# Main-axis servo motor for a large robot arm

**Who and why**
- Our customer builds six-axis industrial arms and buys complete drive units under contract.
- It needs a servo motor with holding brake, resolver and gearbox input pinion, ready to bolt on.
- Fitters must be able to swap it on the factory floor.
- Volume: 6,000 a year.

**Performance**
- 22 N m continuous at 2,000 rpm, 66 N m peak, 4,000 rpm top speed
- Brake holds 40 N m with power off, also when worn
- Cogging below 0.2 N m peak to peak
- Air up to 45 °C, coolant spray; IP65 once mounted

**Room and mass**
- At most 200 × 200 mm across, 260 mm behind the mounting face, 28 kg

**Must fit**
- Gearbox: 95 mm H7 bore, four M10 threads on a 200 mm circle, oil inside
- Three planet gears share the pinion: 12 straight teeth, module 1.75, 20°, profile shift +0.3, full depth from 140 to 163 mm ahead of the mounting face
- Shaft passage: 45 mm wide up to 120 mm ahead, 30 mm beyond; nothing past 190 mm
- Controller: 400 V three-phase inverter, 20 A continuous, 60 A peak; 24 V for the brake; fuses on its side
- Harness: comes from below with its plugs on (up to 20 × 14 mm); cables 13 and 9 mm thick. The motor must still rest flat on a bench.

**Service**
- The motor comes off a stuck gearbox seat without levers. A worn pinion can be replaced.

**Cost and maker**
- Works cost: 900 euros
- The maker is a motor builder with press, machine and winding shops.
- Its winders can only wind coils in the open, not inside a stator.
- Tooling must pay back within two years.

---

**What the numbers ask for**

22 N m at 2,000 rpm (209 rad/s) is 4.6 kW. The peak is three times the rated torque, so iron and magnets must stand short overload while the copper sets the continuous rating. The pinion's pitch radius is 10.5 mm, so 66 N m makes 6,290 N at the teeth, or 2,100 N for each planet. Three equal meshes cancel sideways and straight teeth give no thrust. The bearings therefore carry little more than the rotor, and the shaft is mainly a torque problem.

**Diameter against length**

I take a rotor space of 95 mm bore and 80 mm length. The rated shear in the gap is 22 / (2π × 0.0475² × 0.08) = 19 kPa, which a closed motor without a fan can hope to hold. If I use the full 200 mm of width, the bore grows to about 107 mm and the stack shrinks to 63 mm. The iron stays about the same, but the rotor's inertia rises by a quarter, and I have length to spare. So the frame is 180 mm square with a 160 mm stator.

**Getting the coils in**

A one-piece stator with inward slots needs a winder that reaches inside, and the shop has none. I split the iron instead. A ring of twelve teeth is joined at the bore by bridges 0.6 mm thick. The coils are wound on PPS bobbins in the open and slid on from outside, and a separate yoke is pressed over the tooth ends. The bridges leak some flux, an estimated 2 % of the torque. Both sheets are 0.5 mm electrical steel, stamped and stacked by pegs.

With twelve slots and eight poles, the four coils of a phase are in step and can lie in parallel. Each has 120 turns of 0.9 mm wire. I expect about 1.5 N m per ampere, so 22 N m takes 15 A, or 3.75 A a coil. A coil holds about 26 m of wire and has about 1 Ω when hot, so the copper heat is 12 × 3.75² × 1 = 170 W. It leaves through the yoke and the housing.

Cogging repeats every 15°, so I set the magnets in two rows 7.5° apart. Turning the rear pack of rotor sheets face down gives this step with one die. Each 40 g magnet pulls outwards with 0.04 × 419² × 0.0436 = 306 N at 4,000 rpm. Glue and a 0.5 mm glass band hold it, and 0.8 mm of air gap remains. Even alone, the band would bear only 8 × 306 / (2π × 0.5 × 40) = 19 MPa, where glass tape stands hundreds.

**Three housings, three ways to make them**

One die-cast pot would save a joint. But it needs a large die with a deep core, and its wall would have to bear a shrunk-in stator. The cost aim and the payback rule decide for a sawn 6063 extrusion between two castings: a cheap die and a dense wall. The stator goes in with 0.3 mm of interference. Heating the housing to 180 °C opens the bore by 0.6 mm. The hoop stress stays below 0.3 / 160 × 69,000 = 129 MPa, and 6063-T6 yields at 160 or more. Both end seats are turned afterwards, true to the stator's bore.

The front flange is thick and must hold oil, so it is gravity die cast in A356. The rear housing is a thin box full of bosses, which suits pressure die casting in A380. Four M8 screws at each end reach 19 mm into the extrusion. Two of the flange's M10 holes are also tapped M12, to jack the motor off.

**A pinion that comes off**

Teeth cut on the rotor shaft would save a fit, but a worn tooth would then scrap the rotor. I make a separate pinion in case-hardened 16MnCr5 and press it into a 42CrMo4 shaft. The 25 mm seat has 0.04 mm of interference, about 80 MPa. With a friction of 0.09 over 15.7 mm it holds 0.09 × 80 × π × 25² × 15.7 / 2 = 111 N m. The press ends 5 mm before the front bearing, so it doesn't take up the bearing's clearance. A long M6 screw holds the pinion home, and an M8 thread inside jacks it off again. At the tooth roots (17.7 mm, bored 8.5) the peak torque makes 64 MPa in torsion.

The seal runs on the shaft behind this joint. Oil that creeps through the joint ends in a blind socket.

The front bearing, a 6209, is fixed by a circlip on the shaft and a keeper plate in the flange. The rear 6206 floats under a wave spring, so the shaft can grow with heat.

**Holding without power**

Six springs of 205 N press an armature on a lined disc. Two faces at a 47 mm radius with a friction of 0.4 hold 1,230 × 0.4 × 0.047 × 2 = 46 N m. A single face would need 2,130 N for 40 N m, and I estimate the hot magnet's pull at 2,030 N, so it could not lift. The gap is 0.2 mm new, and the magnet should still lift at 0.42 mm. By then each spring has lost about 12 N, which leaves 43 N m.

The disc rides on a toothed hub shrunk on the shaft with about 37 MPa, which holds 0.09 × 37 × π × 38² × 14.4 / 2 = 109 N m. The hub ends 1.2 mm before the armature, so the 0.22 mm of wear that the magnet allows doesn't bring them together. The brake sits ahead of the rear wall, which keeps its dust away from the plugs. Armature and disc are stamped and ground; the magnet body is turned.

**Leads and harness**

A ring board behind the coils joins them in star. Three 2.5 mm² leads pass beside the brake to a six-pole plug, which also takes earth and the brake. The resolver and three thermistors go to an eight-pole plug on the other side. The harness arrives with its plugs on, so it passes a 36 × 17 mm opening, and two rubber halves close round the cables. The gland plate is sunk into the underside, so the motor rests flat. Saddles grip and earth the screens.

Bearings, seal, resolver, magnets, plugs, the bearing's wave spring and standard screws are bought.

**Order of assembly**

The wound stator is shrunk into the housing. The rotor is built and balanced, pressed into the front flange's bearing and guided into the stator. The brake is closed with its disc centred, then turned onto the hub in the open, where the fitter can see it. The rear bearing and rear housing follow. The pinion is pressed in with the shaft standing on its tail, so no bearing takes the force. The resolver is set after that, through slots, and stays within reach under the rear cover.

**Check against the brief**

The stronger brake asked for below is not yet in the model that follows. It holds up the release, and so do the costing and the test of the pinion's threaded rod, which may still change the shaft or the pinion.

- 22 N m continuous in 45 °C air: to be tested; 170 W of copper heat plus iron loss must leave without a fan.
- 66 N m peak: the pinion's press holds 111 N m. The current, estimated at 48 A of the allowed 60, is to be tested.
- 4,000 rpm: to be tested. The motor's own voltage is 1.5 / √3 × 419 = 363 V, and more when cold. Little of the 400 V is left for torque, and low mains would need field weakening. The customer must be asked whether its inverter does this; if not, the coils need fewer turns and more current.
- Brake 40 N m: missed, for want of reserve; I calculate 46 N m new and 43 N m worn, but a friction of 0.36 instead of 0.4 would already miss it when worn. It has no adjuster, so a worn disc is replaced. A brake that slips lets the arm fall, so the springs must be sized for the lining's lowest friction at full wear. The magnet has to be worked out again to lift them, and may grow longer and draw more current.
- Cogging: to be tested; I expect under 0.1 N m.
- Across: met, 180 mm, and 180.2 over the labels, of 200. Behind the face: met, 231.3 mm of 260.
- Mass: met on an estimate of 25 kg, of 28.
- IP65: to be tested. Housing O-rings are squeezed by 22 %, the pilot's by 20 %, the cover gasket by 35 % and the grommet's flange by 25 %. The gasket is still EPDM sponge, which oily coolant swells, so it must change to NBR sponge.
- Gearbox fit: met. A chamfer takes the tooth tips off over the last 0.8 mm, so the teeth run on to 163.8 mm and are whole up to 163. The pilot is 95 h7, the four holes lie on 200 mm, the shank is 38 mm, nothing beyond 120 mm is wider than 26 mm, and the screw head ends 171.4 mm ahead.
- Controller: met for the brake's 24 V, but the fuse must be checked against the stronger magnet's current; the inverter's currents are to be tested, as above.
- Harness and resting flat: met. Beside the 13 mm cable the opening leaves 36 − 13 = 23 mm for the second plug's 20, and the gland plate lies 2 mm inside the underside.
- Removal: met by the jacking threads once two grub screws are added. The M12 screws push where the gearbox has its M10 threads, so two M10 grub screws must come with the motor, to close these first; they aren't in the model yet. For a swap on the factory floor, the fitter undoes four M10 screws, the gland plate and, under the rear cover, the plugs and the cables' saddles. The arm must be propped beforehand, as its brake leaves with the motor.
- Pinion change: to be tested. Pushing the old one off takes about 0.09 × 80 × π × 25 × 15.7 = 8.9 kN, or 12 kN at a friction of 0.12, through a long rod that has to pass the 6.8 mm core of the M8 thread. A plain rod would stand on the narrow rim of the shaft's M6 thread. This rim, from 6 to 6.8 mm across, would bear 8,900 / 8.04 = 1,107 MPa and give way. The rod therefore screws into the M6 thread; 12 kN puts 12,000 / 20.1 = 597 MPa on its end, so it is of 12.9 steel. M6 studding could buckle, so the shank is 6.6 mm thick; over the 117 mm that stand free it bears π³ × 206,000 × 6.6⁴ / (64 × 117²) = 13.8 kN. The M8 thread is only 16 mm long, so halfway a pin 8 mm long goes in ahead of the rod. Rod and pin come with the spare pinion. A new pinion is pressed in with the resolver off, which is a workshop job.
- 900 euros and the tooling's payback: not costed; both must be worked out for 6,000 a year before release. The extruded housing, one die for both rotor packs and open coil winding serve it.

Two weak spots remain. The teeth sit 150 mm ahead of the flange on a short press seat, so runout must be measured after pressing. The bearing's wave spring is highly stressed, at an estimated 1,190 MPa. Its maker must confirm that it lasts at this stress, or its 300 N must come down.

design.py (build123d, millimetres) builds the pieces and their assembly, and ends with product, the parts list, where each made piece names the folder of its shop programs. Its other words: bodies: what moves as one, the first standing still; joins: how the copies of a body hold; joints: a tree, each at 0 in the pose drawn; after: joints that move first; flexible: thin and springy; stops: copies that meet at the end of a range; springs: their two ends; cables: drawn only; order: each copy with the way it comes from, and how far; show: about six seconds of the product at work; part_of: the larger machine; in_place: wound, tied or threaded where it sits; yearly: how many are made in a year; spec: the ratings, loads, sizes and flows of such a product; drives: what moves each axis; tools: tool points with their payload. Part 1 of 2:

FILE: design.py
"""Main-axis servo motor of a large industrial arm, with holding brake, resolver and input pinion.

The motor's own frame: z runs along the shaft from the flange face to the rear, y points up.
"""
from functools import cache
from math import acos, copysign, cos, degrees, pi, radians, sin, sqrt, tan

from build123d import *


# ---- Frame
HALF = 90  # half the width across the flats, and the height of the shaft
BARREL = 89  # radius of the floor of the corner channels
FLANGE_BACK, HOUSING_BACK, LUG_BACK, BOX_BACK = 21, 171, 182, 223
COVER_T = 7
GASKET_T, GASKET_GAP = 2, 1.3  # closed-cell sponge, squeezed by a third between metal stops with about 0.5 kN
TIE_AT, TIE_HOLE = (-46, 81), 9  # one of the four M8 screws at each end
TIE_POCKET_W, TIE_POCKET_DEPTH = 16, 10
TIE_DRILL_DEPTH, TIE_THREAD = 26, 21
LOBE_X, BEVEL_X, BEVEL_Y, FLAT_END = -55, 53, 82, 47
NOTCH_X, NOTCH_Y = -39, 74
SPIGOT_D, SPIGOT_PLAY, SPIGOT_L, SPIGOT_BORE = 162, 0.02, 8, 152  # H7/j6, drawn home by the screws
SPIGOT_GROOVE_D, SPIGOT_GROOVE = 158.9, (2.6, 5.4)  # for a 2 mm cord; from and to, off the joint face
DOWEL_D, DOWEL_L, DOWEL_IN, DOWEL_HOLE = 8, 16, 10, 8.4

# ---- Front flange
FLANGE_FLAT, FLANGE_CORNER, FLANGE_CORNER_R, FLANGE_DRAFT = 51, 80.5, 10, 1.5
FLANGE_EDGE = 0.6  # chamfer round both faces; the rear one makes the seam with the housing
MOUNT_PCD, MOUNT_HOLE, MOUNT_MOUTH = 200, 11, 12.6  # clearance for M10, countersunk
JACK_THREAD, JACK_CORE = 12, 10.4  # two opposite holes pass M10 but are tapped M12, to jack the motor off its seat
PILOT_D, PILOT_H = 95, 15  # a pilot size of IEC 60072, turned to h7
PILOT_GROOVE_D, PILOT_GROOVE = 90.2, (-11.8, -7.8)  # ISO 3601 groove for a 3 mm cord
RECESS_D, RECESS_Z = 78, -12.5
SEAL_D, SEAL_W, SEAL_BACK, SEAL_STOP_D = 62, 7, -5.5, 59  # DIN 3760 seal 38 x 62 x 7
FRONT_BEARING, FRONT_BEARING_Z = (45, 85, 19), 1  # 6209
BEARING_STOP_D, BEARING_RELIEF_Z = 76, -2
BOSS_R, WEB_Z, RIB_W, RIB_Z, RIBS = 57, 9, 6, 16, 8
KEEPER_D, KEEPER_T, KEEPER_PCD, KEEPER_THREAD = 115, 3, 100, 12
KEEPER_NIP = 0.2  # the outer ring stands so far proud of its K6 seat, so the keeper clamps it hot or cold
FLANGE_STOCK = 1.5

# ---- Rear housing and cover
BOX_DRAFT, BOX_INNER_DRAFT, BOX_WALL, DIE_STOCK = 0.7, 1.2, 4.5, 0.5
FLOOR_Z = 176
OVAL, OVAL_AT, OVAL_DEPTH = (56, 40), (4, 201), 0.5
REAR_BEARING, REAR_BEARING_Z, REAR_BEARING_PLAY = (30, 62, 16), 171.7, 0.02  # 6206, floating 0.7 behind the brake
CREEP_GROOVE_D, CREEP_GROOVE = 65.3, (180, 182.7)  # a 2 mm cord centres the floating ring and keeps it from creeping
WAVE_GAP, WAVE_T, LIP_D, LIP_BACK = 2, 0.7, 48, 194
RESOLVER_D, RESOLVER_PLAY, RESOLVER_FACE, RESOLVER_SCREW_R = 52.4, 0.06, 204, 36  # size 21
COVER_SCREW_AT, COVER_BOSS_X, COVER_THREAD, COVER_SEAT, COVER_PAD_D = (45, 81), 38, 12, 5, 8.4
COVER_CROWN_R, COVER_FALL, COVER_EDGE_R = 88, 3.2, 0.8
COVER_WALL, COVER_HOLLOW_R = 3.5, 77
SLEEVE_R, SLEEVE_BORE, SLEEVE_D, SLEEVE_HOLE, SLEEVE_ANGLES, SLEEVE_Z = 70, 8, 10.5, 10, (75, 105), (146, 180)
PLUG_X, PLUG_Y, PLUG_Z, PLUG_EARS, PLUG_HALF = 58, -6, 184, 12, 14
EARTH_AT, EARTH_Z = (61.2, 40), 186
GLAND_AT, GLAND_FLOOR, GLAND_WALL = (-2, 198), 85, 5  # on the underside
GLAND_PLATE, GLAND_WINDOW, GLAND_SCREWS = (68, 39, 3), (42, 24), (56, 27)
GLAND_OPENING, GLAND_REBATE, GLAND_GAP = (36, 17), (50, 32), 1.5  # the harness's plugs pass through plate and window
GLAND_THREAD, GLAND_DRILL_DEPTH, GLAND_RIB = 6, 7, (6, 3.5)  # ribs keep the screw holes blind
HARNESS = [(10, 12), (-10, 8)]  # power and signal cable: place in the window, diameter over the screen
GROMMET_FLANGE, GROMMET_L, GROMMET_SQUEEZE, GROMMET_SKIN, JACKET_GRIP = (48, 30, 2), 4.5, 0.3, 1, 0.2  # it grips jackets of 13 and 9
SADDLE_Y, SADDLE_W, SADDLE_T, SADDLE_REACH, SADDLE_NIP, SHELF_W = -67, 10, 1, 6.5, 0.3, 5
LUG_CORE_AT, GLAND_CORE_AT = (-38.5, 75.5), (35, -84)  # core the roots of the lugs
TYPE_LABEL, TYPE_LABEL_Z, SERIAL_LABEL, SERIAL_LABEL_Z, LABEL_T = (53, 30), 39, (32, 44), 124, 0.2

# ---- Stator: 12 tooth coils, each 120 turns of 0.9 wire, four in parallel in each phase of a star: 22 N m at 15 A, 66 at 48 A.
# They are wound on bobbins and slid onto a ring of teeth from outside; the yoke is pressed over them
SLOTS, STATOR_D, STATOR_BORE = 12, 160, 95
SHRINK = 0.3  # fitted with the housing at 180 C; its wall then bears 115 MPa, and the fit stays tight to 160 C
SHEET, STACK_Z, STACK = 0.5, 35, 80
LOCK_D, LOCK_FIT, LOCK_H = 2.5, 0.02, 0.25  # half-sheared pegs, by which the dies stack their sheets into packs
STATOR_STOP_D = 158
STATOR_KEYWAY_W, STATOR_KEYWAY_TO, STATOR_TAB_TO, STATOR_TAB_PLAY = 4, 80.7, 80.65, 0.3  # the tab only clocks the stator as it drops in; its keyway stays inside the O-rings' seats
TOOTH_W, SHOE_X, YOKE_X, SHOE_TIP = 15, 50, 69.5, 1.5
BRIDGE_W, BRIDGE_T = 3.5, 0.6  # between the shoes; they saturate, and cost 2 % of the torque
NOTCH_DEPTH, NOTCH_PLAY, STAR_PRESS = 1.5, 0.04, 0.04  # where the teeth sit in the yoke
STAR_LOCK_R, YOKE_LOCK_R = 60, 75.5
BOBBIN_WALL, BOBBIN_END_WALL, BOBBIN_PLAY, BOBBIN_DRAFT = 0.8, 1.4, (0.05, 0.4), 0.5  # play beside the tooth and at its ends
BOBBIN_BACK, BOBBIN_RISE, BOBBIN_TAB_W = 69.15, (8.5, 11), 2.2  # its flanges rise so far past the stack, at the shoe and at the yoke
COIL_CORE, COIL_BUILD, COIL_LANE = 17.1, (4.7, 8.8), 0.4  # room for 127 turns in layers; each side stays so far from the slot's middle
LINER_T, LINER_LAP, LINER_OVER = 0.25, 4, 6  # lap over the bobbin and length past the stack: 4.8 of creepage to the core at the least
BOARD_D, BOARD_BORE, BOARD_T, POST_HOLE = 151, 116, 2, 2.6
COIL_PAD, COIL_HOLE, PHASE_PAD_R, PHASE_PAD_STEP, PHASE_HOLE = (63, 6), 1.2, 72.5, 5.5, 2.3  # the phase leads end outside the bobbins' flanges
THERMISTOR_X, THERMISTOR_ANGLES, THERMISTOR = 54.5, (90, 120, 150), (3, 1.6, 6)
THERMISTOR_SLEEVE_T, THERMISTOR_SLEEVE_L, THERMISTOR_LEAD_D = 0.5, 12, 1.6  # beads and leads are sleeved, as reinforced insulation from the winding

# ---- Rotor: 8 poles in two rows, 7.5 degrees apart
POLES, SKEW, CORE_D, CORE_SEAT, CORE_PRESS = 8, 7.5, 82, 48, 0.04
KEY_W, KEY_DEPTH, KEY_TAB = 8, 3, 2.5
CORE_HOLE_R, CORE_HOLE, CORE_HOLE_ANGLE = 32.5, 8, 11.25  # the last pegs of each pack stand in the holes of the other
MAGNET_T, MAGNET_HALF, MAGNET_EDGE, BAND_T, AIR_GAP = 5.2, 13.9, 2.2, 0.5, 0.8
MAGNET_CROWN = 23  # degrees at full thickness; this arc cancels the cogging that the skew leaves
BALANCE_T, BALANCE_BORE = 4, 47.97  # 48 P7, so that the stainless plates stay tight on a hot rotor
COLLAR_D, NECK_D, WAIST_D, TAIL_D, TAIL_END, TAIL_THREAD = 54, 42, 36.8, 17, 211, 15
BEARING_FIT = 0.012  # mean interference of a k5 seat in the inner ring
CLIP_D, CLIP_T, CLIP_GROOVE_W, SEAT_START = 42.5, 1.75, 1.85, -4.3  # DIN 471 45 x 1.75
SPACER_D, SPACER_T, RESOLVER_L = 36, 6.3, 18
TAIL_CAP_BORE, TAIL_CAP_D, TAIL_CAP_T = 6.6, 24, 5
TAIL_KEY, TAIL_KEY_L, TAIL_KEY_DEPTH, TAIL_KEY_Z = 5, 12, 3, 202  # DIN 6885 A

# ---- Pinion
SHANK_D, SHAFT_NOSE, CONE_START, CONE_END, PINION_NECK_D, PINION_TIP = 38, -21, -114, -121, 24, -163.8  # the teeth are whole up to 163, where the chamfer starts
MODULE, TEETH, SHIFT, BACKLASH = 1.75, 12, 0.3, 0.1
TEETH_END, HOB_R = -140, 26
PORT_Z, PORT_D = -70, 9  # cross hole; it vents the seat
PORT_FLOOR = 17.5  # it runs on blind into the far wall, which leaves 12 g mm of unbalance
PINION_SEAT_D, PINION_FIT, PINION_END, PINION_ROOT_R, SEAT_FLOOR = 25, 0.04, 15, 0.6, 17
PINION_FIT_END, PINION_PILOT_PLAY = -4, 0.02  # the press, good for 110 N m, ends before the bearing; under it the spigot only guides
PINION_BORE, PINION_BORE_END, DRAW_THREAD_END, DRAW_SCREW_L = 12, -99, 38, 200
TIP_BORE, PULL_THREAD, PULL_CORE, PULL_THREAD_Z = 8.5, 8, 6.8, (-132, -116)  # an M8 screw here jacks the pinion off, through a rod screwed into the shaft

# ---- Brake: six springs of 205 N, two faces at a radius of 47, friction 0.4: 46 N m.
# At 155 C and 21.6 V the coil pulls 2,030 N over a gap of 0.2, and still lifts the armature when wear has opened it to 0.42
BRAKE_D, BRAKE_PLAY, BRAKE_BORE, BRAKE_L, BRAKE_R, BRAKE_GAP = 128, 0.1, 39, 21, 57.5, 0.2
BRAKE_COIL = (32.5, 51, 13)  # inner and outer radius, depth
BRAKE_LEAD_R, BRAKE_LEAD_ANGLE, BRAKE_LEAD_HOLE = 42, 52, 5
BRAKE_SCREW_ANGLE, POST_ANGLE, BRAKE_POST_D = 30, 90, 9
SPRINGS, SPRING_D, SPRING_WIRE, SPRING_POCKET, SPRING_DEPTH, SPRING_FREE = 6, 10.6, 2, 11, 16.5, 20.3
ARMATURE_T, ARMATURE_BORE, END_PLATE_T, END_PLATE_BORE = 7.6, 40, 4.8, 64
DISC_D, DISC_T, LINING_BORE, LINING_T, BOND_T = 104, 2.8, 84, 1, 0.05  # the linings are ground after bonding, like armature and posts, which holds the gap within 0.04
HUB_MODULE, HUB_TEETH, HUB_BORE, HUB_FIT, HUB_Z, HUB_L, HUB_EDGE = 2, 26, 38, 0.04, 125, 16, 0.8  # the hub ends clear of the armature, which advances as the linings wear

# ---- Sizes that follow
DOWEL_DEPTH = DOWEL_L - DOWEL_IN + 1
STACK_BACK = STACK_Z + STACK
SHEETS = round(STACK / SHEET)
BOARD_Z = STACK_BACK + BOBBIN_RISE[1]
POST_R = BOBBIN_BACK - BOBBIN_WALL / 2
MAGNET_R = CORE_D / 2 + MAGNET_T
KEEPER_Z = FRONT_BEARING_Z + FRONT_BEARING[2]
BOSS_Z = KEEPER_Z - KEEPER_NIP
WAVE_Z = REAR_BEARING_Z + REAR_BEARING[2]
RESOLVER_Z = WAVE_Z + SPACER_T
COVER_Z = BOX_BACK + GASKET_GAP
POLE_FACE = HOUSING_BACK - BRAKE_L
ARMATURE_Z = POLE_FACE - BRAKE_GAP - ARMATURE_T
DISC_Z = ARMATURE_Z - LINING_T - BOND_T - DISC_T
BRAKE_POST_Z = DISC_Z - BOND_T - LINING_T
BRAKE_POST_L = POLE_FACE - BRAKE_POST_Z
SPRING_FITTED = SPRING_DEPTH + BRAKE_GAP
PINION_D = MODULE * (TEETH + 2 + 2 * SHIFT)
HUB_D = HUB_MODULE * (HUB_TEETH + 2)
UP = (Align.CENTER, Align.CENTER, Align.MIN)
DOWN = (Align.CENTER, Align.CENTER, Align.MAX)


def turned(point, angle):
    """A point of the cross-section, turned about the shaft."""
    c, s = cos(radians(angle)), sin(radians(angle))
    return point[0] * c - point[1] * s, point[0] * s + point[1] * c


def around(point, count, start=0):
    return [turned(point, start + 360 * k / count) for k in range(count)]


def leg(radius, side):
    return sqrt(radius**2 - side**2)


TIES = around(TIE_AT, 4)
MOUNT_HOLES = around((MOUNT_PCD / 2, 0), 4, 45)
JACK_HOLES, PLAIN_HOLES = MOUNT_HOLES[::2], MOUNT_HOLES[1::2]
KEEPER_SCREWS = around((KEEPER_PCD / 2, 0), 4, 45)
COVER_SCREWS = around(COVER_SCREW_AT, 4)
LUG_CORES = [*around(LUG_CORE_AT, 4), GLAND_CORE_AT]
DOWEL_AT = COVER_SCREW_AT  # in the cored hole under a cover screw
BRAKE_SCREWS = around((BRAKE_R, 0), 3, BRAKE_SCREW_ANGLE)
BRAKE_POSTS = around((BRAKE_R, 0), 3, POST_ANGLE)
SPRING_SEATS = around((BRAKE_R, 0), SPRINGS)
BRAKE_LEAD = turned((BRAKE_LEAD_R, 0), BRAKE_LEAD_ANGLE)
RESOLVER_SCREWS = around((RESOLVER_SCREW_R, 0), 2, 90)
SLEEVES = [turned((SLEEVE_R, 0), a) for a in SLEEVE_ANGLES]
PLUG_SCREWS = [(side * PLUG_X + ear, PLUG_Y) for side in (1, -1) for ear in (-PLUG_EARS, PLUG_EARS)]
GLAND_HOLES = [(i * GLAND_SCREWS[0] / 2, j * GLAND_SCREWS[1] / 2) for i in (-1, 1) for j in (-1, 1)]
# For each cable: its x, the top of the shelf that it lies on, and the place of its saddle's screw
SHELVES = [(GLAND_AT[0] + u, GLAND_AT[1] - d / 2, (GLAND_AT[0] + u + copysign(d / 2 + SADDLE_REACH, u), SADDLE_Y)) for u, d in HARNESS]
STAR_LOCKS, YOKE_LOCKS = around((STAR_LOCK_R, 0), SLOTS), around((YOKE_LOCK_R, 0), SLOTS // 2)
ROTOR_LOCKS = around((CORE_HOLE_R, 0), POLES // 2, -CORE_HOLE_ANGLE)
COIL_PADS = [[turned((COIL_PAD[0], side * COIL_PAD[1]), 360 * k / SLOTS) for side in (-1, 1)] for k in range(SLOTS)]
PHASE_PADS = [turned((PHASE_PAD_R, 0), SLEEVE_ANGLES[0] + k * PHASE_PAD_STEP) for k in (-1, 0, 1)]
GLAND_PLANE = Plane((GLAND_AT[0], -GLAND_FLOOR, GLAND_AT[1]), x_dir=(1, 0, 0), z_dir=(0, -1, 0))
OVAL_PLANE = Plane((OVAL_AT[0], HALF - OVAL_DEPTH, HOUSING_BACK), x_dir=(1, 0, 0), z_dir=(0, 1, BOX_DRAFT * pi / 180))

# One flat of the frame between two channels: corners as (x, y, radius), first and last on the channel's floor.
BEVEL_SIDE = [(BEVEL_X, leg(BARREL, BEVEL_X), 2), (BEVEL_X, BEVEL_Y, 3), (FLAT_END, HALF, 3)]
FRAME_FLAT = [*BEVEL_SIDE, (LOBE_X, HALF, 7), (LOBE_X, leg(BARREL, LOBE_X), 2)]
NOTCHED_FLAT = [*BEVEL_SIDE, (NOTCH_X, HALF, 2), (NOTCH_X, NOTCH_Y, 1.5), (LOBE_X, NOTCH_Y, 1.8), FRAME_FLAT[-1]]
BOX_R, BOX_Y = BARREL - BOX_WALL, NOTCH_Y - BOX_WALL
BOX_FLAT = [(COVER_BOSS_X, leg(BOX_R, COVER_BOSS_X), 2), (COVER_BOSS_X, HALF - BOX_WALL, 3), (NOTCH_X + BOX_WALL, HALF - BOX_WALL, 3), (NOTCH_X + BOX_WALL, BOX_Y, 4), (-leg(BOX_R, BOX_Y), BOX_Y, 6)]


def pinwheel(flat, radius):
    """The frame's section: one flat four times over, with an arc of the channel's floor between."""
    with BuildSketch() as section:
        with BuildLine():
            for angle in range(0, 360, 90):
                Polyline([turned(corner, angle) for corner in flat])
                RadiusArc(turned(flat[-1], angle), turned(flat[0], angle + 90), -radius)
        make_face()
        for corner in flat:
            fillet([section.vertices().sort_by_distance((*at, 0))[0] for at in around(corner, 4)], corner[2])
    return section.sketch


def half_section(*points):
    """The section of a round piece, from (radius, z) corners."""
    with BuildSketch(Plane.XZ) as section:
        Polygon(*points, align=None)
    return section.sketch


def ring_section(bore, outside, start, end, edge=0):
    with BuildSketch(Plane.XZ) as section:
        with Locations(((bore + outside) / 4, (start + end) / 2)):
            Rectangle((outside - bore) / 2, end - start)
        if edge:
            chamfer(section.vertices(), edge)
    return section.sketch


def discs(points, diameter, z=0):
    with BuildSketch(Plane.XY.offset(z)) as circles:
        with Locations(*points):
            Circle(diameter / 2)
    return circles.sketch


def tapped(points, z, way, size, pitch, thread, depth):
    """Blind tapped holes from the face at z, running the given way along z."""
    core = (size - pitch) / 2
    with BuildPart() as hole:
        revolve(half_section((0, z), (size / 2, z), (size / 2, z + way * thread), (core, z + way * thread), (core, z + way * depth), (0, z + way * (depth + core * tan(radians(20))))), Axis.Z)
    return [Pos(*at) * hole.part for at in points]


def tooth_gap(module, teeth, shift, backlash, over):
    """One involute gap about +x, from the root circle to past the tips: the corners of its upper flank."""
    pitch, angle = module * teeth / 2, radians(20)
    base, root, top = pitch * cos(angle), pitch - module * (1.25 - shift), pitch + module * (1 + shift) + over
    gap = (pi * module / 2 - 2 * shift * module * tan(angle) + backlash) / (2 * pitch)
    roll = lambda r: tan(acos(base / max(r, base))) - acos(base / max(r, base))
    first = max(base, root + 0.3 * module)
    return [turned((r, 0), degrees(gap + roll(r) - roll(pitch))) for r in (root, first, (first + top) / 2, top)]


def gap_face(flank):
    mirrored = [(x, -y) for x, y in flank]
    with BuildSketch() as gap:
        with BuildLine():
            Polyline(mirrored[1], mirrored[0], flank[0], flank[1])
            ThreePointArc(*flank[1:])
            Polyline(flank[-1], (flank[-1][0] + 1, 0), mirrored[-1])
            ThreePointArc(*mirrored[1:])
        make_face()
    return gap.sketch


# ================================================================ Housings


def spigot(face, way):
    """Outside of a spigot with its O-ring groove and lead-in, from the joint face to the tip."""
    r, g = (SPIGOT_D - SPIGOT_PLAY) / 2, SPIGOT_GROOVE_D / 2
    steps = [(r, 0), (r, SPIGOT_GROOVE[0]), (g, SPIGOT_GROOVE[0]), (g, SPIGOT_GROOVE[1]), (r, SPIGOT_GROOVE[1]), (r, SPIGOT_L - 0.6), (r - 0.6, SPIGOT_L)]
    return [(x, face + way * z) for x, z in steps]


PILOT_PROFILE = [(PILOT_D / 2 - 0.8, -PILOT_H), (PILOT_D / 2, -PILOT_H + 1.2), (PILOT_D / 2, PILOT_GROOVE[0]), (PILOT_GROOVE_D / 2, PILOT_GROOVE[0]), (PILOT_GROOVE_D / 2, PILOT_GROOVE[1]), (PILOT_D / 2, PILOT_GROOVE[1]), (PILOT_D / 2, 0)]
SEAL_BORE = [(RECESS_D / 2, -PILOT_H), (RECESS_D / 2, RECESS_Z), (SEAL_D / 2 + 0.4, RECESS_Z), (SEAL_D / 2, RECESS_Z + 0.6), (SEAL_D / 2, SEAL_BACK), (SEAL_STOP_D / 2, SEAL_BACK)]
FRONT_BEARING_BORE = [(FRONT_BEARING[1] / 2 + 0.6, BOSS_Z), (FRONT_BEARING[1] / 2, BOSS_Z - 0.6), (FRONT_BEARING[1] / 2, FRONT_BEARING_Z), (BEARING_STOP_D / 2, FRONT_BEARING_Z), (BEARING_STOP_D / 2, BEARING_RELIEF_Z), (SEAL_STOP_D / 2, BEARING_RELIEF_Z)]


def flange_outline():
    with BuildSketch() as plate:
        Polygon(*[turned(p, a) for a in range(0, 360, 90) for p in ((FLANGE_CORNER, FLANGE_CORNER), (FLANGE_FLAT, HALF), (-FLANGE_FLAT, HALF))], align=None)
        fillet(plate.vertices(), FLANGE_CORNER_R)
    return plate.sketch


def flange_rib():
    with BuildPart() as rib:
        with BuildSketch(Plane.YZ.offset(BOSS_R - 2)) as section:
            Polygon(*[(side * y, z) for side in (1, -1) for y, z in [(RIB_W, WEB_Z - 1), (RIB_W, WEB_Z - 0.1), (RIB_W / 2, WEB_Z - 0.1), (RIB_W / 2 - 0.4, RIB_Z)][::side]], align=None)
            fillet([v for v in section.vertices() if abs(v.X) < RIB_W - 1], 2)
        extrude(amount=SPIGOT_BORE / 2 - BOSS_R + 4)
    return rib.part


@cache
def flange_casting():
    """The flange as it leaves the die, with stock on all that fits. A plug closes the seal's bore, and carries the middle riser."""
    s, tip, rib = FLANGE_STOCK, FLANGE_BACK + SPIGOT_L, flange_rib()
    with BuildPart() as part:
        extrude(Pos(0, 0, FLANGE_BACK + s) * flange_outline(), -FLANGE_BACK - 2 * s, taper=FLANGE_DRAFT)
        with BuildSketch(Plane.XZ) as rounds:
            roots = [(PILOT_D / 2 + s + 0.5, -s), (SPIGOT_D / 2 + s + 0.3, FLANGE_BACK + s)]
            Polygon((0, -PILOT_H - s), (PILOT_D / 2 + s, -PILOT_H - s), roots[0], (HALF - 4, -s), (HALF - 4, FLANGE_BACK + s), roots[1], (SPIGOT_D / 2 + s, tip + s), (0, tip + s), align=None)
            fillet([rounds.vertices().sort_by_distance((*root, 0))[0] for root in roots], 2)
        revolve(axis=Axis.Z)
        with BuildSketch(Plane.XZ) as hollow:
            Polygon((0, RECESS_Z), (SEAL_STOP_D / 2 - s - 0.6, RECESS_Z), (SEAL_STOP_D / 2 - s, FRONT_BEARING_Z + s), (FRONT_BEARING[1] / 2 - s - 0.7, FRONT_BEARING_Z + s), (FRONT_BEARING[1] / 2 - s, BOSS_Z + s),
                    (BOSS_R, BOSS_Z + s), (BOSS_R + 0.5, WEB_Z), (SPIGOT_BORE / 2 - 0.8, WEB_Z), (SPIGOT_BORE / 2, tip + s), (0, tip + s), align=None)
            fillet([v for v in hollow.vertices() if abs(v.Y - WEB_Z) < 0.01 or (v.X > 0 and v.Y < 0) or (v.X > SEAL_D / 2 and abs(v.Y - FRONT_BEARING_Z - s) < 0.01)], 3)
        revolve(axis=Axis.Z, mode=Mode.SUBTRACT)
        with PolarLocations(0, RIBS):
            add(rib)
    return part.part


def make_front_flange():
    tip = FLANGE_BACK + SPIGOT_L
    with BuildPart() as part:
        add(flange_casting())
        revolve(half_section((0, -30), (125, -30), (125, 0), *PILOT_PROFILE[::-1], *SEAL_BORE, *FRONT_BEARING_BORE[::-1], (BOSS_R + 1, BOSS_Z), (BOSS_R + 1, tip),
                             *spigot(FLANGE_BACK, 1)[::-1], (125, FLANGE_BACK), (125, 40), (0, 40)), Axis.Z, mode=Mode.SUBTRACT)
        rims = [face.outer_wire() for face in part.faces().filter_by(Plane.XY) if face.bounding_box().size.X > SPIGOT_D + 2]
        chamfer([edge for rim in rims for edge in rim.edges()], FLANGE_EDGE)
        with BuildSketch():  # pockets for the screw heads, open to the edge
            for angle in range(0, 360, 90):
                with Locations(Rot(0, 0, angle) * Pos(TIE_AT[0], TIE_AT[1] + 10)):
                    SlotCenterToCenter(20, TIE_POCKET_W, rotation=90)
        extrude(amount=TIE_POCKET_DEPTH, mode=Mode.SUBTRACT)
        extrude(discs(TIES, TIE_HOLE), FLANGE_BACK, mode=Mode.SUBTRACT)
        for points, diameter in ((PLAIN_HOLES, MOUNT_HOLE), (JACK_HOLES, JACK_THREAD)):
            with Locations(Plane.XY.reverse()):
                with Locations(*[(x, -y) for x, y in points]):
                    CounterSinkHole(diameter / 2, MOUNT_MOUTH / 2, FLANGE_BACK, 90)
        extrude(discs([DOWEL_AT], DOWEL_HOLE, FLANGE_BACK), -DOWEL_DEPTH, mode=Mode.SUBTRACT)
        add(tapped(KEEPER_SCREWS, BOSS_Z, -1, 5, 0.8, KEEPER_THREAD, KEEPER_THREAD + 2.5), mode=Mode.SUBTRACT)
    return part.part


def housing_mouth(face, way):
    return [(SPIGOT_D / 2 + 0.6, face), (SPIGOT_D / 2, face + way * 1.5), (SPIGOT_D / 2, face + way * (SPIGOT_L + 1))]


HOUSING_FRONT_BORE = [*housing_mouth(FLANGE_BACK, 1), (STATOR_STOP_D / 2, FLANGE_BACK + SPIGOT_L + 1)]
HOUSING_REAR_BORE = [*housing_mouth(HOUSING_BACK, -1), (STATOR_D / 2, HOUSING_BACK - SPIGOT_L - 3), (STATOR_D / 2, STACK_Z), (STATOR_STOP_D / 2, STACK_Z)]


def make_housing():
    with BuildPart() as part:
        extrude(Pos(0, 0, FLANGE_BACK) * pinwheel(FRAME_FLAT, BARREL), HOUSING_BACK - FLANGE_BACK, dir=(0, 0, 1))
        revolve(half_section((0, FLANGE_BACK), *HOUSING_FRONT_BORE, *HOUSING_REAR_BORE[::-1], (0, HOUSING_BACK)), Axis.Z, mode=Mode.SUBTRACT)
        Box(STATOR_KEYWAY_TO, STATOR_KEYWAY_W, HOUSING_BACK, align=(Align.MIN, Align.CENTER, Align.MIN), mode=Mode.SUBTRACT)
        for face, way in ((FLANGE_BACK, 1), (HOUSING_BACK, -1)):
            add(tapped(TIES, face, way, 8, 1.25, TIE_THREAD, TIE_DRILL_DEPTH), mode=Mode.SUBTRACT)
            extrude(discs([DOWEL_AT], DOWEL_D, face), way * DOWEL_IN, mode=Mode.SUBTRACT)
    return part.part


def box_mouth():
    """The opening of the connection box; its wall steps in behind the gland plate."""
    with BuildSketch() as mouth:
        add(pinwheel(BOX_FLAT, BOX_R))
        with Locations((0, GLAND_WALL - GLAND_FLOOR)):
            Rectangle(2 * HALF, 20, align=(Align.CENTER, Align.MAX), mode=Mode.SUBTRACT)
        fillet(mouth.vertices().group_by(Axis.Y)[0], 2)
        with Locations(*[(GLAND_AT[0] + side * GLAND_SCREWS[0] / 2, GLAND_WALL - GLAND_FLOOR) for side in (-1, 1)]):
            RectangleRounded(GLAND_RIB[0], 2 * GLAND_RIB[1], 2, mode=Mode.SUBTRACT)
    return mouth.sketch


def gland_pocket(reach=10):
    """Recess for the gland plate, rebate for the grommet's flange, and window."""
    flare = reach * tan(radians(2))
    with BuildPart() as pocket:
        with BuildSketch(GLAND_PLANE.offset(reach)):
            RectangleRounded(GLAND_PLATE[0] + 1 + 2 * flare, GLAND_PLATE[1] + 1 + 2 * flare, 4.7 + flare)
        extrude(amount=-reach, taper=2)
        with BuildSketch(GLAND_PLANE):
            RectangleRounded(*GLAND_REBATE, 9)
        extrude(amount=-GLAND_GAP, taper=2)
        with BuildSketch(GLAND_PLANE):
            RectangleRounded(GLAND_WINDOW[0] + 0.6, GLAND_WINDOW[1] + 0.6, 5)
        extrude(amount=-GLAND_WALL - 2, taper=2)
    return pocket.part


def oval_pocket(reach=4):
    with BuildPart() as pocket:
        with BuildSketch(OVAL_PLANE):
            with Locations((0, HOUSING_BACK - OVAL_AT[1])):
                Ellipse(OVAL[0] / 2, OVAL[1] / 2)
        extrude(amount=reach, dir=(0, 1, 0))
    return pocket.part


def front_cores():
    """Pins that core the lugs and the cover screws' columns from the joint face."""
    with BuildPart() as pins:
        for points, mouth, end, top in ((TIES, 8.7, 8, LUG_BACK), (COVER_SCREWS, 7.7, 6.6, BOX_BACK - COVER_THREAD - 4), (LUG_CORES, 5, 4.2, FLOOR_Z + 1.5)):
            with Locations(*[(x, y, HOUSING_BACK - DIE_STOCK) for x, y in points]):
                Cone(mouth / 2, end / 2, top - HOUSING_BACK + DIE_STOCK, align=UP)
    return pins.part


@cache
def rear_casting():
    """The rear housing as it leaves the die, with stock on all that fits."""
    s, tip, seat = DIE_STOCK, HOUSING_BACK - SPIGOT_L, REAR_BEARING[1] / 2
    with BuildPart() as part:
        extrude(Pos(0, 0, HOUSING_BACK - s) * pinwheel(FRAME_FLAT, BARREL), BOX_BACK - HOUSING_BACK + 2 * s, dir=(0, 0, 1), taper=BOX_DRAFT)
        for angle in range(0, 360, 90):  # notches for the screw heads and their key
            with BuildSketch(Plane.XY.offset(BOX_BACK + s)):
                with Locations(Rot(0, 0, angle) * Pos(NOTCH_X + 0.5 - 15, NOTCH_Y - 0.5 + 15)):
                    RectangleRounded(30, 30, 2)
            extrude(amount=LUG_BACK - BOX_BACK - s, taper=BOX_DRAFT, mode=Mode.SUBTRACT)
        with BuildPart(mode=Mode.SUBTRACT) as box:
            extrude(Pos(0, 0, BOX_BACK + s) * box_mouth(), BOX_BACK + s - FLOOR_Z, dir=(0, 0, -1), taper=BOX_INNER_DRAFT)
            fillet(box.edges().group_by(Axis.Z)[0], 0.5)
        with BuildSketch(Plane.XZ) as hub:  # spigot, floor, and the hub for bearing and resolver
            Polygon((0, HOUSING_BACK - 1), (SPIGOT_BORE / 2 - 0.3, HOUSING_BACK - 1), (SPIGOT_BORE / 2, tip - s), (SPIGOT_D / 2 + s - 0.1, tip - s), (SPIGOT_D / 2 + s + 0.15, HOUSING_BACK), (seat + 6.5, HOUSING_BACK),
                    (seat + 6.5, FLOOR_Z), (seat + 4.9, FLOOR_Z + 1.6), (seat + 4.5, LIP_BACK - 3), (seat + 0.3, LIP_BACK + 1), (seat, RESOLVER_FACE + s), (0, RESOLVER_FACE + s), align=None)
            fillet(hub.vertices().sort_by_distance((SPIGOT_BORE / 2, HOUSING_BACK - 1, 0))[0], 1.5)
        revolve(axis=Axis.Z)
        for points, radius, top in ((RESOLVER_SCREWS, 3.8, RESOLVER_FACE + s), (PLUG_SCREWS, 3.4, PLUG_Z), ([EARTH_AT], 4.6, EARTH_Z), *[([screw], 3.8, top) for _, top, screw in SHELVES]):
            with Locations(*[(x, y, FLOOR_Z) for x, y in points]):
                Cone(radius + (top - FLOOR_Z) * tan(radians(1)), radius, top - FLOOR_Z, align=UP)
        with BuildSketch(Plane.XY.offset(FLOOR_Z)):  # ties the resolver's bosses to the hub
            Rectangle(5, 2 * RESOLVER_SCREW_R)
        extrude(amount=RESOLVER_FACE + s - FLOOR_Z, taper=1)
        for x, top, screw in SHELVES:  # the cables are clamped on these
            with BuildSketch(Plane.XY.offset(FLOOR_Z)):
                SlotCenterPoint(((x + screw[0]) / 2, SADDLE_Y), (x, SADDLE_Y), SHELF_W)
            extrude(amount=top - FLOOR_Z, taper=1)
        revolve(half_section((0, tip), (BRAKE_D / 2 - s, tip), (BRAKE_D / 2 - s, HOUSING_BACK - 1.01), (BRAKE_D / 2 - s - 0.1, HOUSING_BACK - s), (seat - 0.3, HOUSING_BACK - s), (seat - 0.9, WAVE_Z + WAVE_GAP - s), (LIP_D / 2 - 0.6, WAVE_Z + WAVE_GAP - s),
                             (LIP_D / 2 - 0.4, LIP_BACK + s), (RESOLVER_D / 2 - 0.8, LIP_BACK + s), (RESOLVER_D / 2 - 0.3, RESOLVER_FACE + s), (0, RESOLVER_FACE + s)), Axis.Z, mode=Mode.SUBTRACT)
        add(front_cores(), mode=Mode.SUBTRACT)
        for points, top, d in ((COVER_SCREWS, BOX_BACK + s, 3.9), ([EARTH_AT], EARTH_Z, 3.9), (RESOLVER_SCREWS, RESOLVER_FACE + s, 3.1), *[([screw], top, 3.1) for _, top, screw in SHELVES]):  # leads for the tap drills
            with Locations(*[(x, y, top) for x, y in points]):
                Cone(d / 2 - 0.35, d / 2, 2.9 * d, align=DOWN, mode=Mode.SUBTRACT)
        add([gland_pocket(), oval_pocket()], mode=Mode.SUBTRACT)
    return part.part


REAR_SEAT_R = (REAR_BEARING[1] + REAR_BEARING_PLAY) / 2
REAR_BEARING_BORE = [((BRAKE_D + BRAKE_PLAY) / 2, HOUSING_BACK - 1), ((BRAKE_D + BRAKE_PLAY) / 2, HOUSING_BACK), (REAR_SEAT_R + 0.6, HOUSING_BACK), (REAR_SEAT_R, HOUSING_BACK + 0.6), (REAR_SEAT_R, WAVE_Z + WAVE_GAP), (LIP_D / 2, WAVE_Z + WAVE_GAP)]
RESOLVER_BORE = [((RESOLVER_D + RESOLVER_PLAY) / 2 + 0.5, RESOLVER_FACE), ((RESOLVER_D + RESOLVER_PLAY) / 2, RESOLVER_FACE - 0.5), ((RESOLVER_D + RESOLVER_PLAY) / 2, LIP_BACK), (LIP_D / 2, LIP_BACK)]
# Tapped holes in the connection box: places, face, size, pitch, thread, drilled depth
BOX_THREADS = [(COVER_SCREWS, BOX_BACK, 5, 0.8, COVER_THREAD, COVER_THREAD + 1.6), (RESOLVER_SCREWS, RESOLVER_FACE, 4, 0.7, 10, 12.5), (PLUG_SCREWS, PLUG_Z, 3, 0.5, 7, 9), ([EARTH_AT], EARTH_Z, 5, 0.8, 10, 12.5),
               *[([screw], top, 4, 0.7, 9, 11.5) for _, top, screw in SHELVES]]
# Plain holes through the floor: places, diameter
BOX_HOLES = [(BRAKE_SCREWS, 6.6), (SLEEVES, SLEEVE_HOLE), ([BRAKE_LEAD], BRAKE_LEAD_HOLE)]


def make_rear_housing():
    tip = HOUSING_BACK - SPIGOT_L
    with BuildPart() as part:
        add(rear_casting())
        revolve(half_section((0, 150), (125, 150), (125, HOUSING_BACK), *spigot(HOUSING_BACK, -1), (REAR_BEARING_BORE[0][0], tip), *REAR_BEARING_BORE, *RESOLVER_BORE[::-1],
                             (44, RESOLVER_FACE), (44, BOX_BACK), (125, BOX_BACK), (125, 230), (0, 230)), Axis.Z, mode=Mode.SUBTRACT)
        revolve(ring_section(LIP_D, CREEP_GROOVE_D, *CREEP_GROOVE), Axis.Z, mode=Mode.SUBTRACT)
        for points, diameter in [(TIES, TIE_HOLE), *BOX_HOLES]:
            extrude(discs(points, diameter, tip), LUG_BACK - tip, mode=Mode.SUBTRACT)
        extrude(discs([DOWEL_AT], DOWEL_HOLE, HOUSING_BACK), DOWEL_DEPTH, mode=Mode.SUBTRACT)
        for points, face, *thread in BOX_THREADS:
            add(tapped(points, face, -1, *thread), mode=Mode.SUBTRACT)
        add([Location(GLAND_PLANE) * hole for hole in tapped(GLAND_HOLES, 0, -1, 3, 0.5, GLAND_THREAD, GLAND_DRILL_DEPTH)], mode=Mode.SUBTRACT)
    return part.part


def make_rear_cover():
    rim = sqrt(FLAT_END**2 + HALF**2)
    with BuildPart() as part:
        extrude(pinwheel(NOTCHED_FLAT, BARREL), COVER_T, dir=(0, 0, 1), taper=2)
        revolve(half_section((COVER_CROWN_R, COVER_T), (2 * rim - COVER_CROWN_R, COVER_T - 2 * COVER_FALL), (2 * rim - COVER_CROWN_R, COVER_T)), Axis.Z, mode=Mode.SUBTRACT)
        sides = part.faces().filter_by(lambda face: abs(face.normal_at().Z) < 0.1).edges()
        back = part.faces().filter_by(lambda face: face.normal_at().Z > 0.5).edges()
        fillet([edge for edge in back if edge in sides], COVER_EDGE_R)
        with BuildSketch(Plane.XZ) as hollow:
            Polygon((0, 0), (COVER_HOLLOW_R, 0), (COVER_HOLLOW_R - 1, COVER_T - COVER_WALL), (0, COVER_T - COVER_WALL), align=None)
            fillet(hollow.vertices().group_by(Axis.X)[1], 1.5)
        revolve(axis=Axis.Z, mode=Mode.SUBTRACT)
        extrude(discs(COVER_SCREWS, COVER_PAD_D), -GASKET_GAP, taper=3)  # pads that take the screws' force past the gasket
        for at in COVER_SCREWS:
            add(Pos(*at, -GASKET_GAP) * countersunk(5, COVER_SEAT + GASKET_GAP, 0.15), mode=Mode.SUBTRACT)
    return part.part


def countersunk(size, thickness, draft=0):
    """A clearance hole through a plate on z = 0, sunk from above for an ISO 10642 head."""
    r, head = {3: 1.7, 5: 2.75}[size], 1.12 * size
    with BuildPart() as hole:
        revolve(half_section((0, 0), (r + draft, 0), (r, thickness - head + r), (head, thickness), (head + draft, thickness + 3), (0, thickness + 3)), Axis.Z)
    return hole.part


def cover_gasket_shape():
    with BuildSketch() as shape:
        add(pinwheel(NOTCHED_FLAT, BARREL))
        offset(amount=-0.6)
        add(box_mouth(), mode=Mode.SUBTRACT)
        add(discs(COVER_SCREWS, COVER_PAD_D + 0.2), mode=Mode.SUBTRACT)
    return shape.sketch


def make_cover_gasket():
    with BuildPart() as part:
        extrude(cover_gasket_shape(), GASKET_T, dir=(0, 0, 1))
    return part.part


def make_rear_grommet():
    """One half of the grommet that closes round the harness. A skin shuts each hole until it is cut out for its cable."""
    inner, skin = -GLAND_GAP - GROMMET_L, GROMMET_FLANGE[2] - GLAND_GAP - GROMMET_SKIN
    with BuildPart() as part:
        with BuildSketch(Plane.XY.offset(-GLAND_GAP)):
            RectangleRounded(*GROMMET_FLANGE[:2], 8)
        extrude(amount=GROMMET_FLANGE[2])
        with BuildSketch(Plane.XY.offset(-GLAND_GAP)):
            RectangleRounded(*[size + 0.5 + 2 * GROMMET_SQUEEZE for size in GLAND_WINDOW], 5 + GROMMET_SQUEEZE)
        extrude(amount=-GROMMET_L, taper=2)
        for u, d in HARNESS:
            extrude(discs([(u, 0)], d + 2 * JACKET_GRIP, inner), skin - inner, mode=Mode.SUBTRACT)
        split(bisect_by=Plane.XZ.offset(GROMMET_SQUEEZE / 2), keep=Keep.BOTTOM)
    return part.part


def make_front_grommet():
    with BuildPart() as part:
        mirror(make_rear_grommet(), Plane.XZ)
    return part.part


def make_gland_plate():
    with BuildPart() as part:
        with BuildSketch():
            RectangleRounded(*GLAND_PLATE[:2], 4.5)
            RectangleRounded(*GLAND_OPENING, 3, mode=Mode.SUBTRACT)
        extrude(amount=GLAND_PLATE[2])
        add([Pos(*at) * countersunk(3, GLAND_PLATE[2]) for at in GLAND_HOLES], mode=Mode.SUBTRACT)
    return part.part


def label(size):
    with BuildPart() as part:
        with BuildSketch():
            RectangleRounded(*size, 2)
        extrude(amount=LABEL_T)
    return part.part


def make_type_label():
    return label(TYPE_LABEL)


def make_serial_label():
    return label(SERIAL_LABEL)


def washer(bore, outside, thickness, holes=(), hole=0, edge=0):
    with BuildPart() as part:
        revolve(ring_section(bore, outside, 0, thickness, edge), Axis.Z)
        if holes:
            extrude(discs(holes, hole), thickness, mode=Mode.SUBTRACT)
    return part.part


def make_bearing_keeper():
    return washer(BEARING_STOP_D, KEEPER_D, KEEPER_T, KEEPER_SCREWS, 5.5)


# ================================================================ Stator

SLOT_HALF = 180 / SLOTS
TOOTH_END = YOKE_X + NOTCH_DEPTH
# One side of a slot about +x: bridge, tip and root of the shoe, end of the tooth
SLOT_SIDE = [(STATOR_BORE / 2 + BRIDGE_T, -BRIDGE_W / 2), (STATOR_BORE / 2 + SHOE_TIP, -BRIDGE_W / 2), *[turned((x, TOOTH_W / 2), -SLOT_HALF) for x in (SHOE_X, TOOTH_END + STAR_PRESS / 2)]]
BOBBIN_X = (SHOE_X + BOBBIN_WALL, BOBBIN_BACK - BOBBIN_WALL)  # the flanges' inner faces
COIL_X = (BOBBIN_X[0] + 0.15, BOBBIN_X[1] - 0.15)
COIL_CORE_END = BOBBIN_PLAY[1] + BOBBIN_END_WALL


def both_sides(points):
    return [*points, *[(x, -y) for x, y in points[::-1] if y]]


def lamination(shape, locks):
    """A sheet with its pegs, and the pits under them that grip the pegs of the next."""
    with BuildPart() as part:
        extrude(shape, SHEET, dir=(0, 0, 1))
        extrude(discs(locks, LOCK_D + LOCK_FIT, SHEET), LOCK_H)
        extrude(discs(locks, LOCK_D), LOCK_H, mode=Mode.SUBTRACT)
    return part.part


def star_shape():
    with BuildSketch() as star:
        Polygon(*[turned(corner, (2 * k + 1) * SLOT_HALF) for k in range(SLOTS) for corner in both_sides(SLOT_SIDE[::-1])], align=None)
        Circle(STATOR_BORE / 2, mode=Mode.SUBTRACT)
    return star.sketch


def make_stator_lamination():
    return lamination(star_shape(), STAR_LOCKS)


def yoke_shape():
    with BuildSketch() as yoke:
        Circle((STATOR_D + SHRINK) / 2)
        Rectangle(STATOR_TAB_TO, STATOR_KEYWAY_W - STATOR_TAB_PLAY, align=(Align.MIN, Align.CENTER))
        RegularPolygon(YOKE_X, SLOTS, major_radius=False, rotation=SLOT_HALF, mode=Mode.SUBTRACT)
        with PolarLocations(YOKE_X, SLOTS):
            Rectangle(2 * NOTCH_DEPTH, TOOTH_W + NOTCH_PLAY, mode=Mode.SUBTRACT)
    return yoke.sketch


def make_yoke_lamination():
    return lamination(yoke_shape(), YOKE_LOCKS)


def coil_limit(x):
    """Half the width that a wound bobbin may take at x."""
    return x * tan(radians(SLOT_HALF)) - COIL_LANE


def coil_core():
    with BuildSketch(Plane.YZ.offset(SHOE_X)) as core:
        RectangleRounded(COIL_CORE, STACK + 2 * COIL_CORE_END, 1.5)
    return core.sketch


def bobbin_window():
    """Widest where it is slid onto the tooth."""
    flare = (BOBBIN_BACK - SHOE_X) * tan(radians(BOBBIN_DRAFT))
    with BuildPart() as window:
        with BuildSketch():
            RectangleRounded(TOOTH_W + 2 * (BOBBIN_PLAY[0] + flare), STACK + 2 * (BOBBIN_PLAY[1] + flare), BOBBIN_PLAY[1] + flare)
        extrude(amount=BOBBIN_BACK - SHOE_X, taper=BOBBIN_DRAFT)
    return Plane.YZ.offset(SHOE_X) * window.part


def make_bobbin():
    with BuildPart() as part:
        for face, side, rise in zip((SHOE_X, BOBBIN_BACK), (1, -1), BOBBIN_RISE):  # flanges, drafted from the middle
            half, inner = coil_limit(min(face, face + side * BOBBIN_WALL)), face + side * BOBBIN_WALL
            with BuildSketch():
                Polygon(*both_sides([(face, -half), (inner, -half), (inner + side * half * tan(radians(BOBBIN_DRAFT)), 0)])[::side], align=None)
            flange = extrude(amount=STACK / 2 + rise, both=True, mode=Mode.PRIVATE)
            add(flange.fillet(2, flange.edges().filter_by(Axis.X)))
        extrude(coil_core(), BOBBIN_BACK - SHOE_X)
        with Locations((POST_R, 0, STACK / 2 + BOBBIN_RISE[1])):  # locates the board
            Box(BOBBIN_WALL, BOBBIN_TAB_W, BOARD_T + 0.5, align=UP)
        add(bobbin_window(), mode=Mode.SUBTRACT)
    return part.part


def make_coil():
    with BuildPart() as part:
        for x, build in zip(COIL_X, COIL_BUILD):
            with BuildSketch(Plane.YZ.offset(x)):
                RectangleRounded(COIL_CORE + 2 * build, STACK + 2 * (COIL_CORE_END + build), build + 1.5)
        loft()
        extrude(coil_core(), BOBBIN_BACK - SHOE_X, mode=Mode.SUBTRACT)
    return part.part


def make_slot_liner():
    """Covers one side of a coil and laps over both flanges, so two of them part the phases in each slot."""
    ends = [(x, coil_limit(x) - lap) for x, lap in ((SHOE_X, LINER_LAP), (SHOE_X, 0), (BOBBIN_BACK, 0), (BOBBIN_BACK, LINER_LAP))]
    with BuildPart() as part:
        with BuildSketch():
            with BuildLine():
                Polyline(*ends)
                offset(amount=LINER_T, side=Side.LEFT, kind=Kind.INTERSECTION)
            make_face()
        extrude(amount=STACK / 2 + LINER_OVER, both=True)
    return part.part


def make_connection_board():
    with BuildPart() as part:
        revolve(ring_section(BOARD_BORE, BOARD_D, 0, BOARD_T), Axis.Z)
        for points, diameter in ((around((POST_R, 0), SLOTS), POST_HOLE), (sum(COIL_PADS, []), COIL_HOLE), (PHASE_PADS, PHASE_HOLE)):
            extrude(discs(points, diameter), BOARD_T, mode=Mode.SUBTRACT)
    return part.part


def bead(wall, length):
    with BuildPart() as part:
        with BuildSketch(Plane.XZ):
            SlotOverall(THERMISTOR[0] + 2 * wall, THERMISTOR[1] + 2 * wall)
            if wall:
                SlotOverall(*THERMISTOR[:2], mode=Mode.SUBTRACT)
        extrude(amount=length / 2, both=True)
    return part.part


def make_thermistor():
    return bead(0, THERMISTOR[2])


def make_thermistor_sleeve():
    return bead(THERMISTOR_SLEEVE_T, THERMISTOR_SLEEVE_L)


# ================================================================ Rotor

CORE_START, CORE_END = STACK_Z - BALANCE_T, STACK_BACK + BALANCE_T + 1
HUB_END = HUB_Z + HUB_L + 1
KEYWAY = (CORE_START + 0.5, CORE_END + 4)
FRONT_SEAT, CORE_FIT, HUB_SEAT, REAR_SEAT = FRONT_BEARING[0] + BEARING_FIT, CORE_SEAT + CORE_PRESS, HUB_BORE + HUB_FIT, REAR_BEARING[0] + BEARING_FIT
TAIL_SEAT, TAIL_KEY_FLOOR = TAIL_D - 0.02, TAIL_D / 2 - TAIL_KEY_DEPTH
CLIP_Z = FRONT_BEARING_Z - CLIP_GROOVE_W


def stepped(steps, way):
    """Corners of a shaft's outside from its thin end: each step is (diameter, from, to, chamfer)."""
    return [p for d, start, end, edge in steps for p in ((d / 2 - edge, start), (d / 2, start + way * edge), (d / 2, end))]


SHAFT_FRONT = [(SHANK_D, SHAFT_NOSE, SEAT_START, 0.5), (FRONT_SEAT, SEAT_START, KEEPER_Z, 0.5), (COLLAR_D, KEEPER_Z, CORE_START, 0.5)]
SHAFT_REAR = [(TAIL_SEAT, TAIL_END, WAVE_Z - 0.5, 0.5), (REAR_SEAT, WAVE_Z - 0.5, REAR_BEARING_Z, 0.8), (WAIST_D, REAR_BEARING_Z, HUB_END, 0.3), (HUB_SEAT, HUB_END, HUB_Z, 0.2),
              (NECK_D, HUB_Z, CORE_END, 0.5), (CORE_FIT, CORE_END, CORE_START, 0.8)]
PINION_SEAT = [(PINION_SEAT_D / 2 + 0.8, SHAFT_NOSE), (PINION_SEAT_D / 2, SHAFT_NOSE + 0.8), (PINION_SEAT_D / 2, SEAT_FLOOR)]

def make_rotor_shaft():
    with BuildPart() as part:
        revolve(half_section((0, SEAT_FLOOR), *PINION_SEAT[::-1], *stepped(SHAFT_FRONT, 1), *stepped(SHAFT_REAR, -1)[::-1], (0, TAIL_END)), Axis.Z)
        revolve(ring_section(CLIP_D, COLLAR_D, CLIP_Z, FRONT_BEARING_Z), Axis.Z, mode=Mode.SUBTRACT)
        with BuildSketch(Plane.YZ.offset(CORE_SEAT / 2 - KEY_DEPTH)):  # keyway for the laminations' tabs
            with Locations((0, KEYWAY[0])):
                RectangleRounded(KEY_W, KEYWAY[1] - KEYWAY[0], 3.2, align=(Align.CENTER, Align.MIN))
        extrude(amount=2 * KEY_DEPTH, mode=Mode.SUBTRACT)
        with Locations((TAIL_KEY_FLOOR, 0, TAIL_KEY_Z)):
            add(make_resolver_key(), mode=Mode.SUBTRACT)
        add(tapped([(0, 0)], SEAT_FLOOR, 1, 6, 1, DRAW_THREAD_END - SEAT_FLOOR, DRAW_THREAD_END - SEAT_FLOOR + 3), mode=Mode.SUBTRACT)
        add(tapped([(0, 0)], TAIL_END, -1, 6, 1, TAIL_THREAD, TAIL_THREAD + 3), mode=Mode.SUBTRACT)
    return part.part


def rotor_shape():
    with BuildSketch() as shape:
        Circle(CORE_D / 2)
        with PolarLocations(CORE_D / 2, POLES, SKEW / 2 + 180 / POLES):  # nibs between the magnets
            Rectangle(2, 3)
        with PolarLocations(CORE_HOLE_R, POLES, CORE_HOLE_ANGLE):
            Circle(CORE_HOLE / 2, mode=Mode.SUBTRACT)
        Circle(CORE_SEAT / 2, mode=Mode.SUBTRACT)
        with Locations((CORE_SEAT / 2, 0)):
            Rectangle(2 * KEY_TAB, KEY_W - 0.06)
    return shape.sketch


def make_rotor_lamination():  # the rear pack is pressed on face down, which gives the skew
    return lamination(rotor_shape(), ROTOR_LOCKS)


def make_magnet():
    foot, crown = leg(CORE_D / 2, MAGNET_HALF), turned((MAGNET_R, 0), MAGNET_CROWN / 2)
    with BuildPart() as part:
        with BuildSketch():
            with BuildLine():
                ThreePointArc((foot, -MAGNET_HALF), (CORE_D / 2, 0), (foot, MAGNET_HALF))
                ThreePointArc((crown[0], -crown[1]), (MAGNET_R, 0), crown)
                for side in (1, -1):
                    Polyline((foot, side * MAGNET_HALF), (foot + MAGNET_EDGE, side * MAGNET_HALF), (crown[0], side * crown[1]))
            make_face()
        extrude(amount=STACK / 2, dir=(0, 0, 1))
    return part.part


def make_magnet_band():
    return washer(2 * MAGNET_R, STATOR_BORE - 2 * AIR_GAP, STACK + 2 * BAND_T)


def make_balance_plate():
    return washer(BALANCE_BORE, 2 * MAGNET_R, BALANCE_T)


def make_resolver_spacer():
    return washer(TAIL_D + 0.1, SPACER_D, SPACER_T, edge=0.3)


def make_resolver_cap():
    return washer(TAIL_CAP_BORE, TAIL_CAP_D, TAIL_CAP_T)


PINION_FRONT = [(PINION_D / 2 - 0.8, PINION_TIP), (PINION_D / 2, PINION_TIP + 0.8), (PINION_D / 2, TEETH_END + 2), (PINION_NECK_D / 2, TEETH_END + 6), (PINION_NECK_D / 2, CONE_END), (SHANK_D / 2, CONE_START)]
PINION_SPIGOT, PINION_PILOT = PINION_SEAT_D + PINION_FIT, PINION_SEAT_D - PINION_PILOT_PLAY
PINION_REAR = [(SHANK_D / 2, SHAFT_NOSE - 0.5), (SHANK_D / 2 - 0.5, SHAFT_NOSE), (PINION_SPIGOT / 2, SHAFT_NOSE), (PINION_SPIGOT / 2, PINION_FIT_END - 0.5), (PINION_PILOT / 2, PINION_FIT_END),
               (PINION_PILOT / 2, PINION_END - 1), (PINION_PILOT / 2 - 1, PINION_END)]


def make_pinion():
    cone = lambda wide, narrow: (wide - narrow) / 2 * tan(radians(20))
    bore = [(PINION_BORE / 2, PINION_END), (PINION_BORE / 2, PINION_BORE_END), (PULL_CORE / 2, PINION_BORE_END - cone(PINION_BORE, PULL_CORE)), (PULL_CORE / 2, PULL_THREAD_Z[1]), (PULL_THREAD / 2, PULL_THREAD_Z[1]),
            (PULL_THREAD / 2, PULL_THREAD_Z[0] + cone(TIP_BORE, PULL_THREAD)), (TIP_BORE / 2, PULL_THREAD_Z[0]), (TIP_BORE / 2, PINION_TIP)]
    gap = gap_face(tooth_gap(MODULE, TEETH, SHIFT, BACKLASH, 0.2))
    root = PINION_D / 2 - 2.25 * MODULE
    with BuildPart() as cutter:  # one gap, and the hob's run-out behind it
        extrude(Pos(0, 0, PINION_TIP) * gap, TEETH_END - PINION_TIP, dir=(0, 0, 1))
        revolve(Pos(0, 0, TEETH_END) * gap, Axis((root + HOB_R, 0, TEETH_END), (0, 1, 0)), 35)
    with BuildPart() as part:
        revolve(half_section(*PINION_FRONT, *PINION_REAR, *bore), Axis.Z)
        fillet(part.edges().filter_by_position(Axis.Z, SHAFT_NOSE, SHAFT_NOSE).filter_by(GeomType.CIRCLE).sort_by(SortBy.RADIUS)[0], PINION_ROOT_R)
        with PolarLocations(0, TEETH, 180 / TEETH):
            add(cutter.part, mode=Mode.SUBTRACT)
        with BuildSketch(Plane.YZ.offset(-PORT_FLOOR)):
            with Locations((0, PORT_Z)):
                Circle(PORT_D / 2)
        extrude(amount=SHANK_D, mode=Mode.SUBTRACT)
    return part.part


# ================================================================ Brake


def make_brake_body():
    inner, outer, depth = BRAKE_COIL
    with BuildPart() as part:
        revolve(ring_section(BRAKE_BORE, BRAKE_D, 0, BRAKE_L, 0.4), Axis.Z)
        revolve(ring_section(2 * inner, 2 * outer, 0, depth), Axis.Z, mode=Mode.SUBTRACT)
        extrude(discs(SPRING_SEATS, SPRING_POCKET), SPRING_DEPTH, mode=Mode.SUBTRACT)
        for points, diameter in ((BRAKE_SCREWS, 6), (BRAKE_POSTS, 5), ([BRAKE_LEAD], BRAKE_LEAD_HOLE)):
            extrude(discs(points, diameter), BRAKE_L, mode=Mode.SUBTRACT)
    return part.part


def make_brake_coil():
    inner, outer, depth = BRAKE_COIL
    with BuildPart() as part:
        revolve(ring_section(2 * inner + 0.4, 2 * outer - 0.4, 0, depth - 0.8, 1), Axis.Z)
    return part.part


def make_armature():
    with BuildPart() as part:
        with BuildSketch():
            Circle(BRAKE_D / 2)
            Circle(ARMATURE_BORE / 2, mode=Mode.SUBTRACT)
            with PolarLocations(BRAKE_R + 5, 3, POST_ANGLE):  # these take the torque to the posts
                SlotCenterToCenter(10, BRAKE_POST_D + 0.3, mode=Mode.SUBTRACT)
        extrude(amount=ARMATURE_T)
    return part.part


def make_brake_end_plate():
    with BuildPart() as part:
        revolve(ring_section(END_PLATE_BORE, BRAKE_D, 0, END_PLATE_T), Axis.Z)
        add([Pos(*at) * countersunk(5, END_PLATE_T) for at in END_PLATE_HOLES], mode=Mode.SUBTRACT)
    return part.part


END_PLATE_HOLES = [(-x, y) for x, y in BRAKE_POSTS]  # it is fitted face down


def make_brake_post():
    return washer(5.5, BRAKE_POST_D, BRAKE_POST_L)
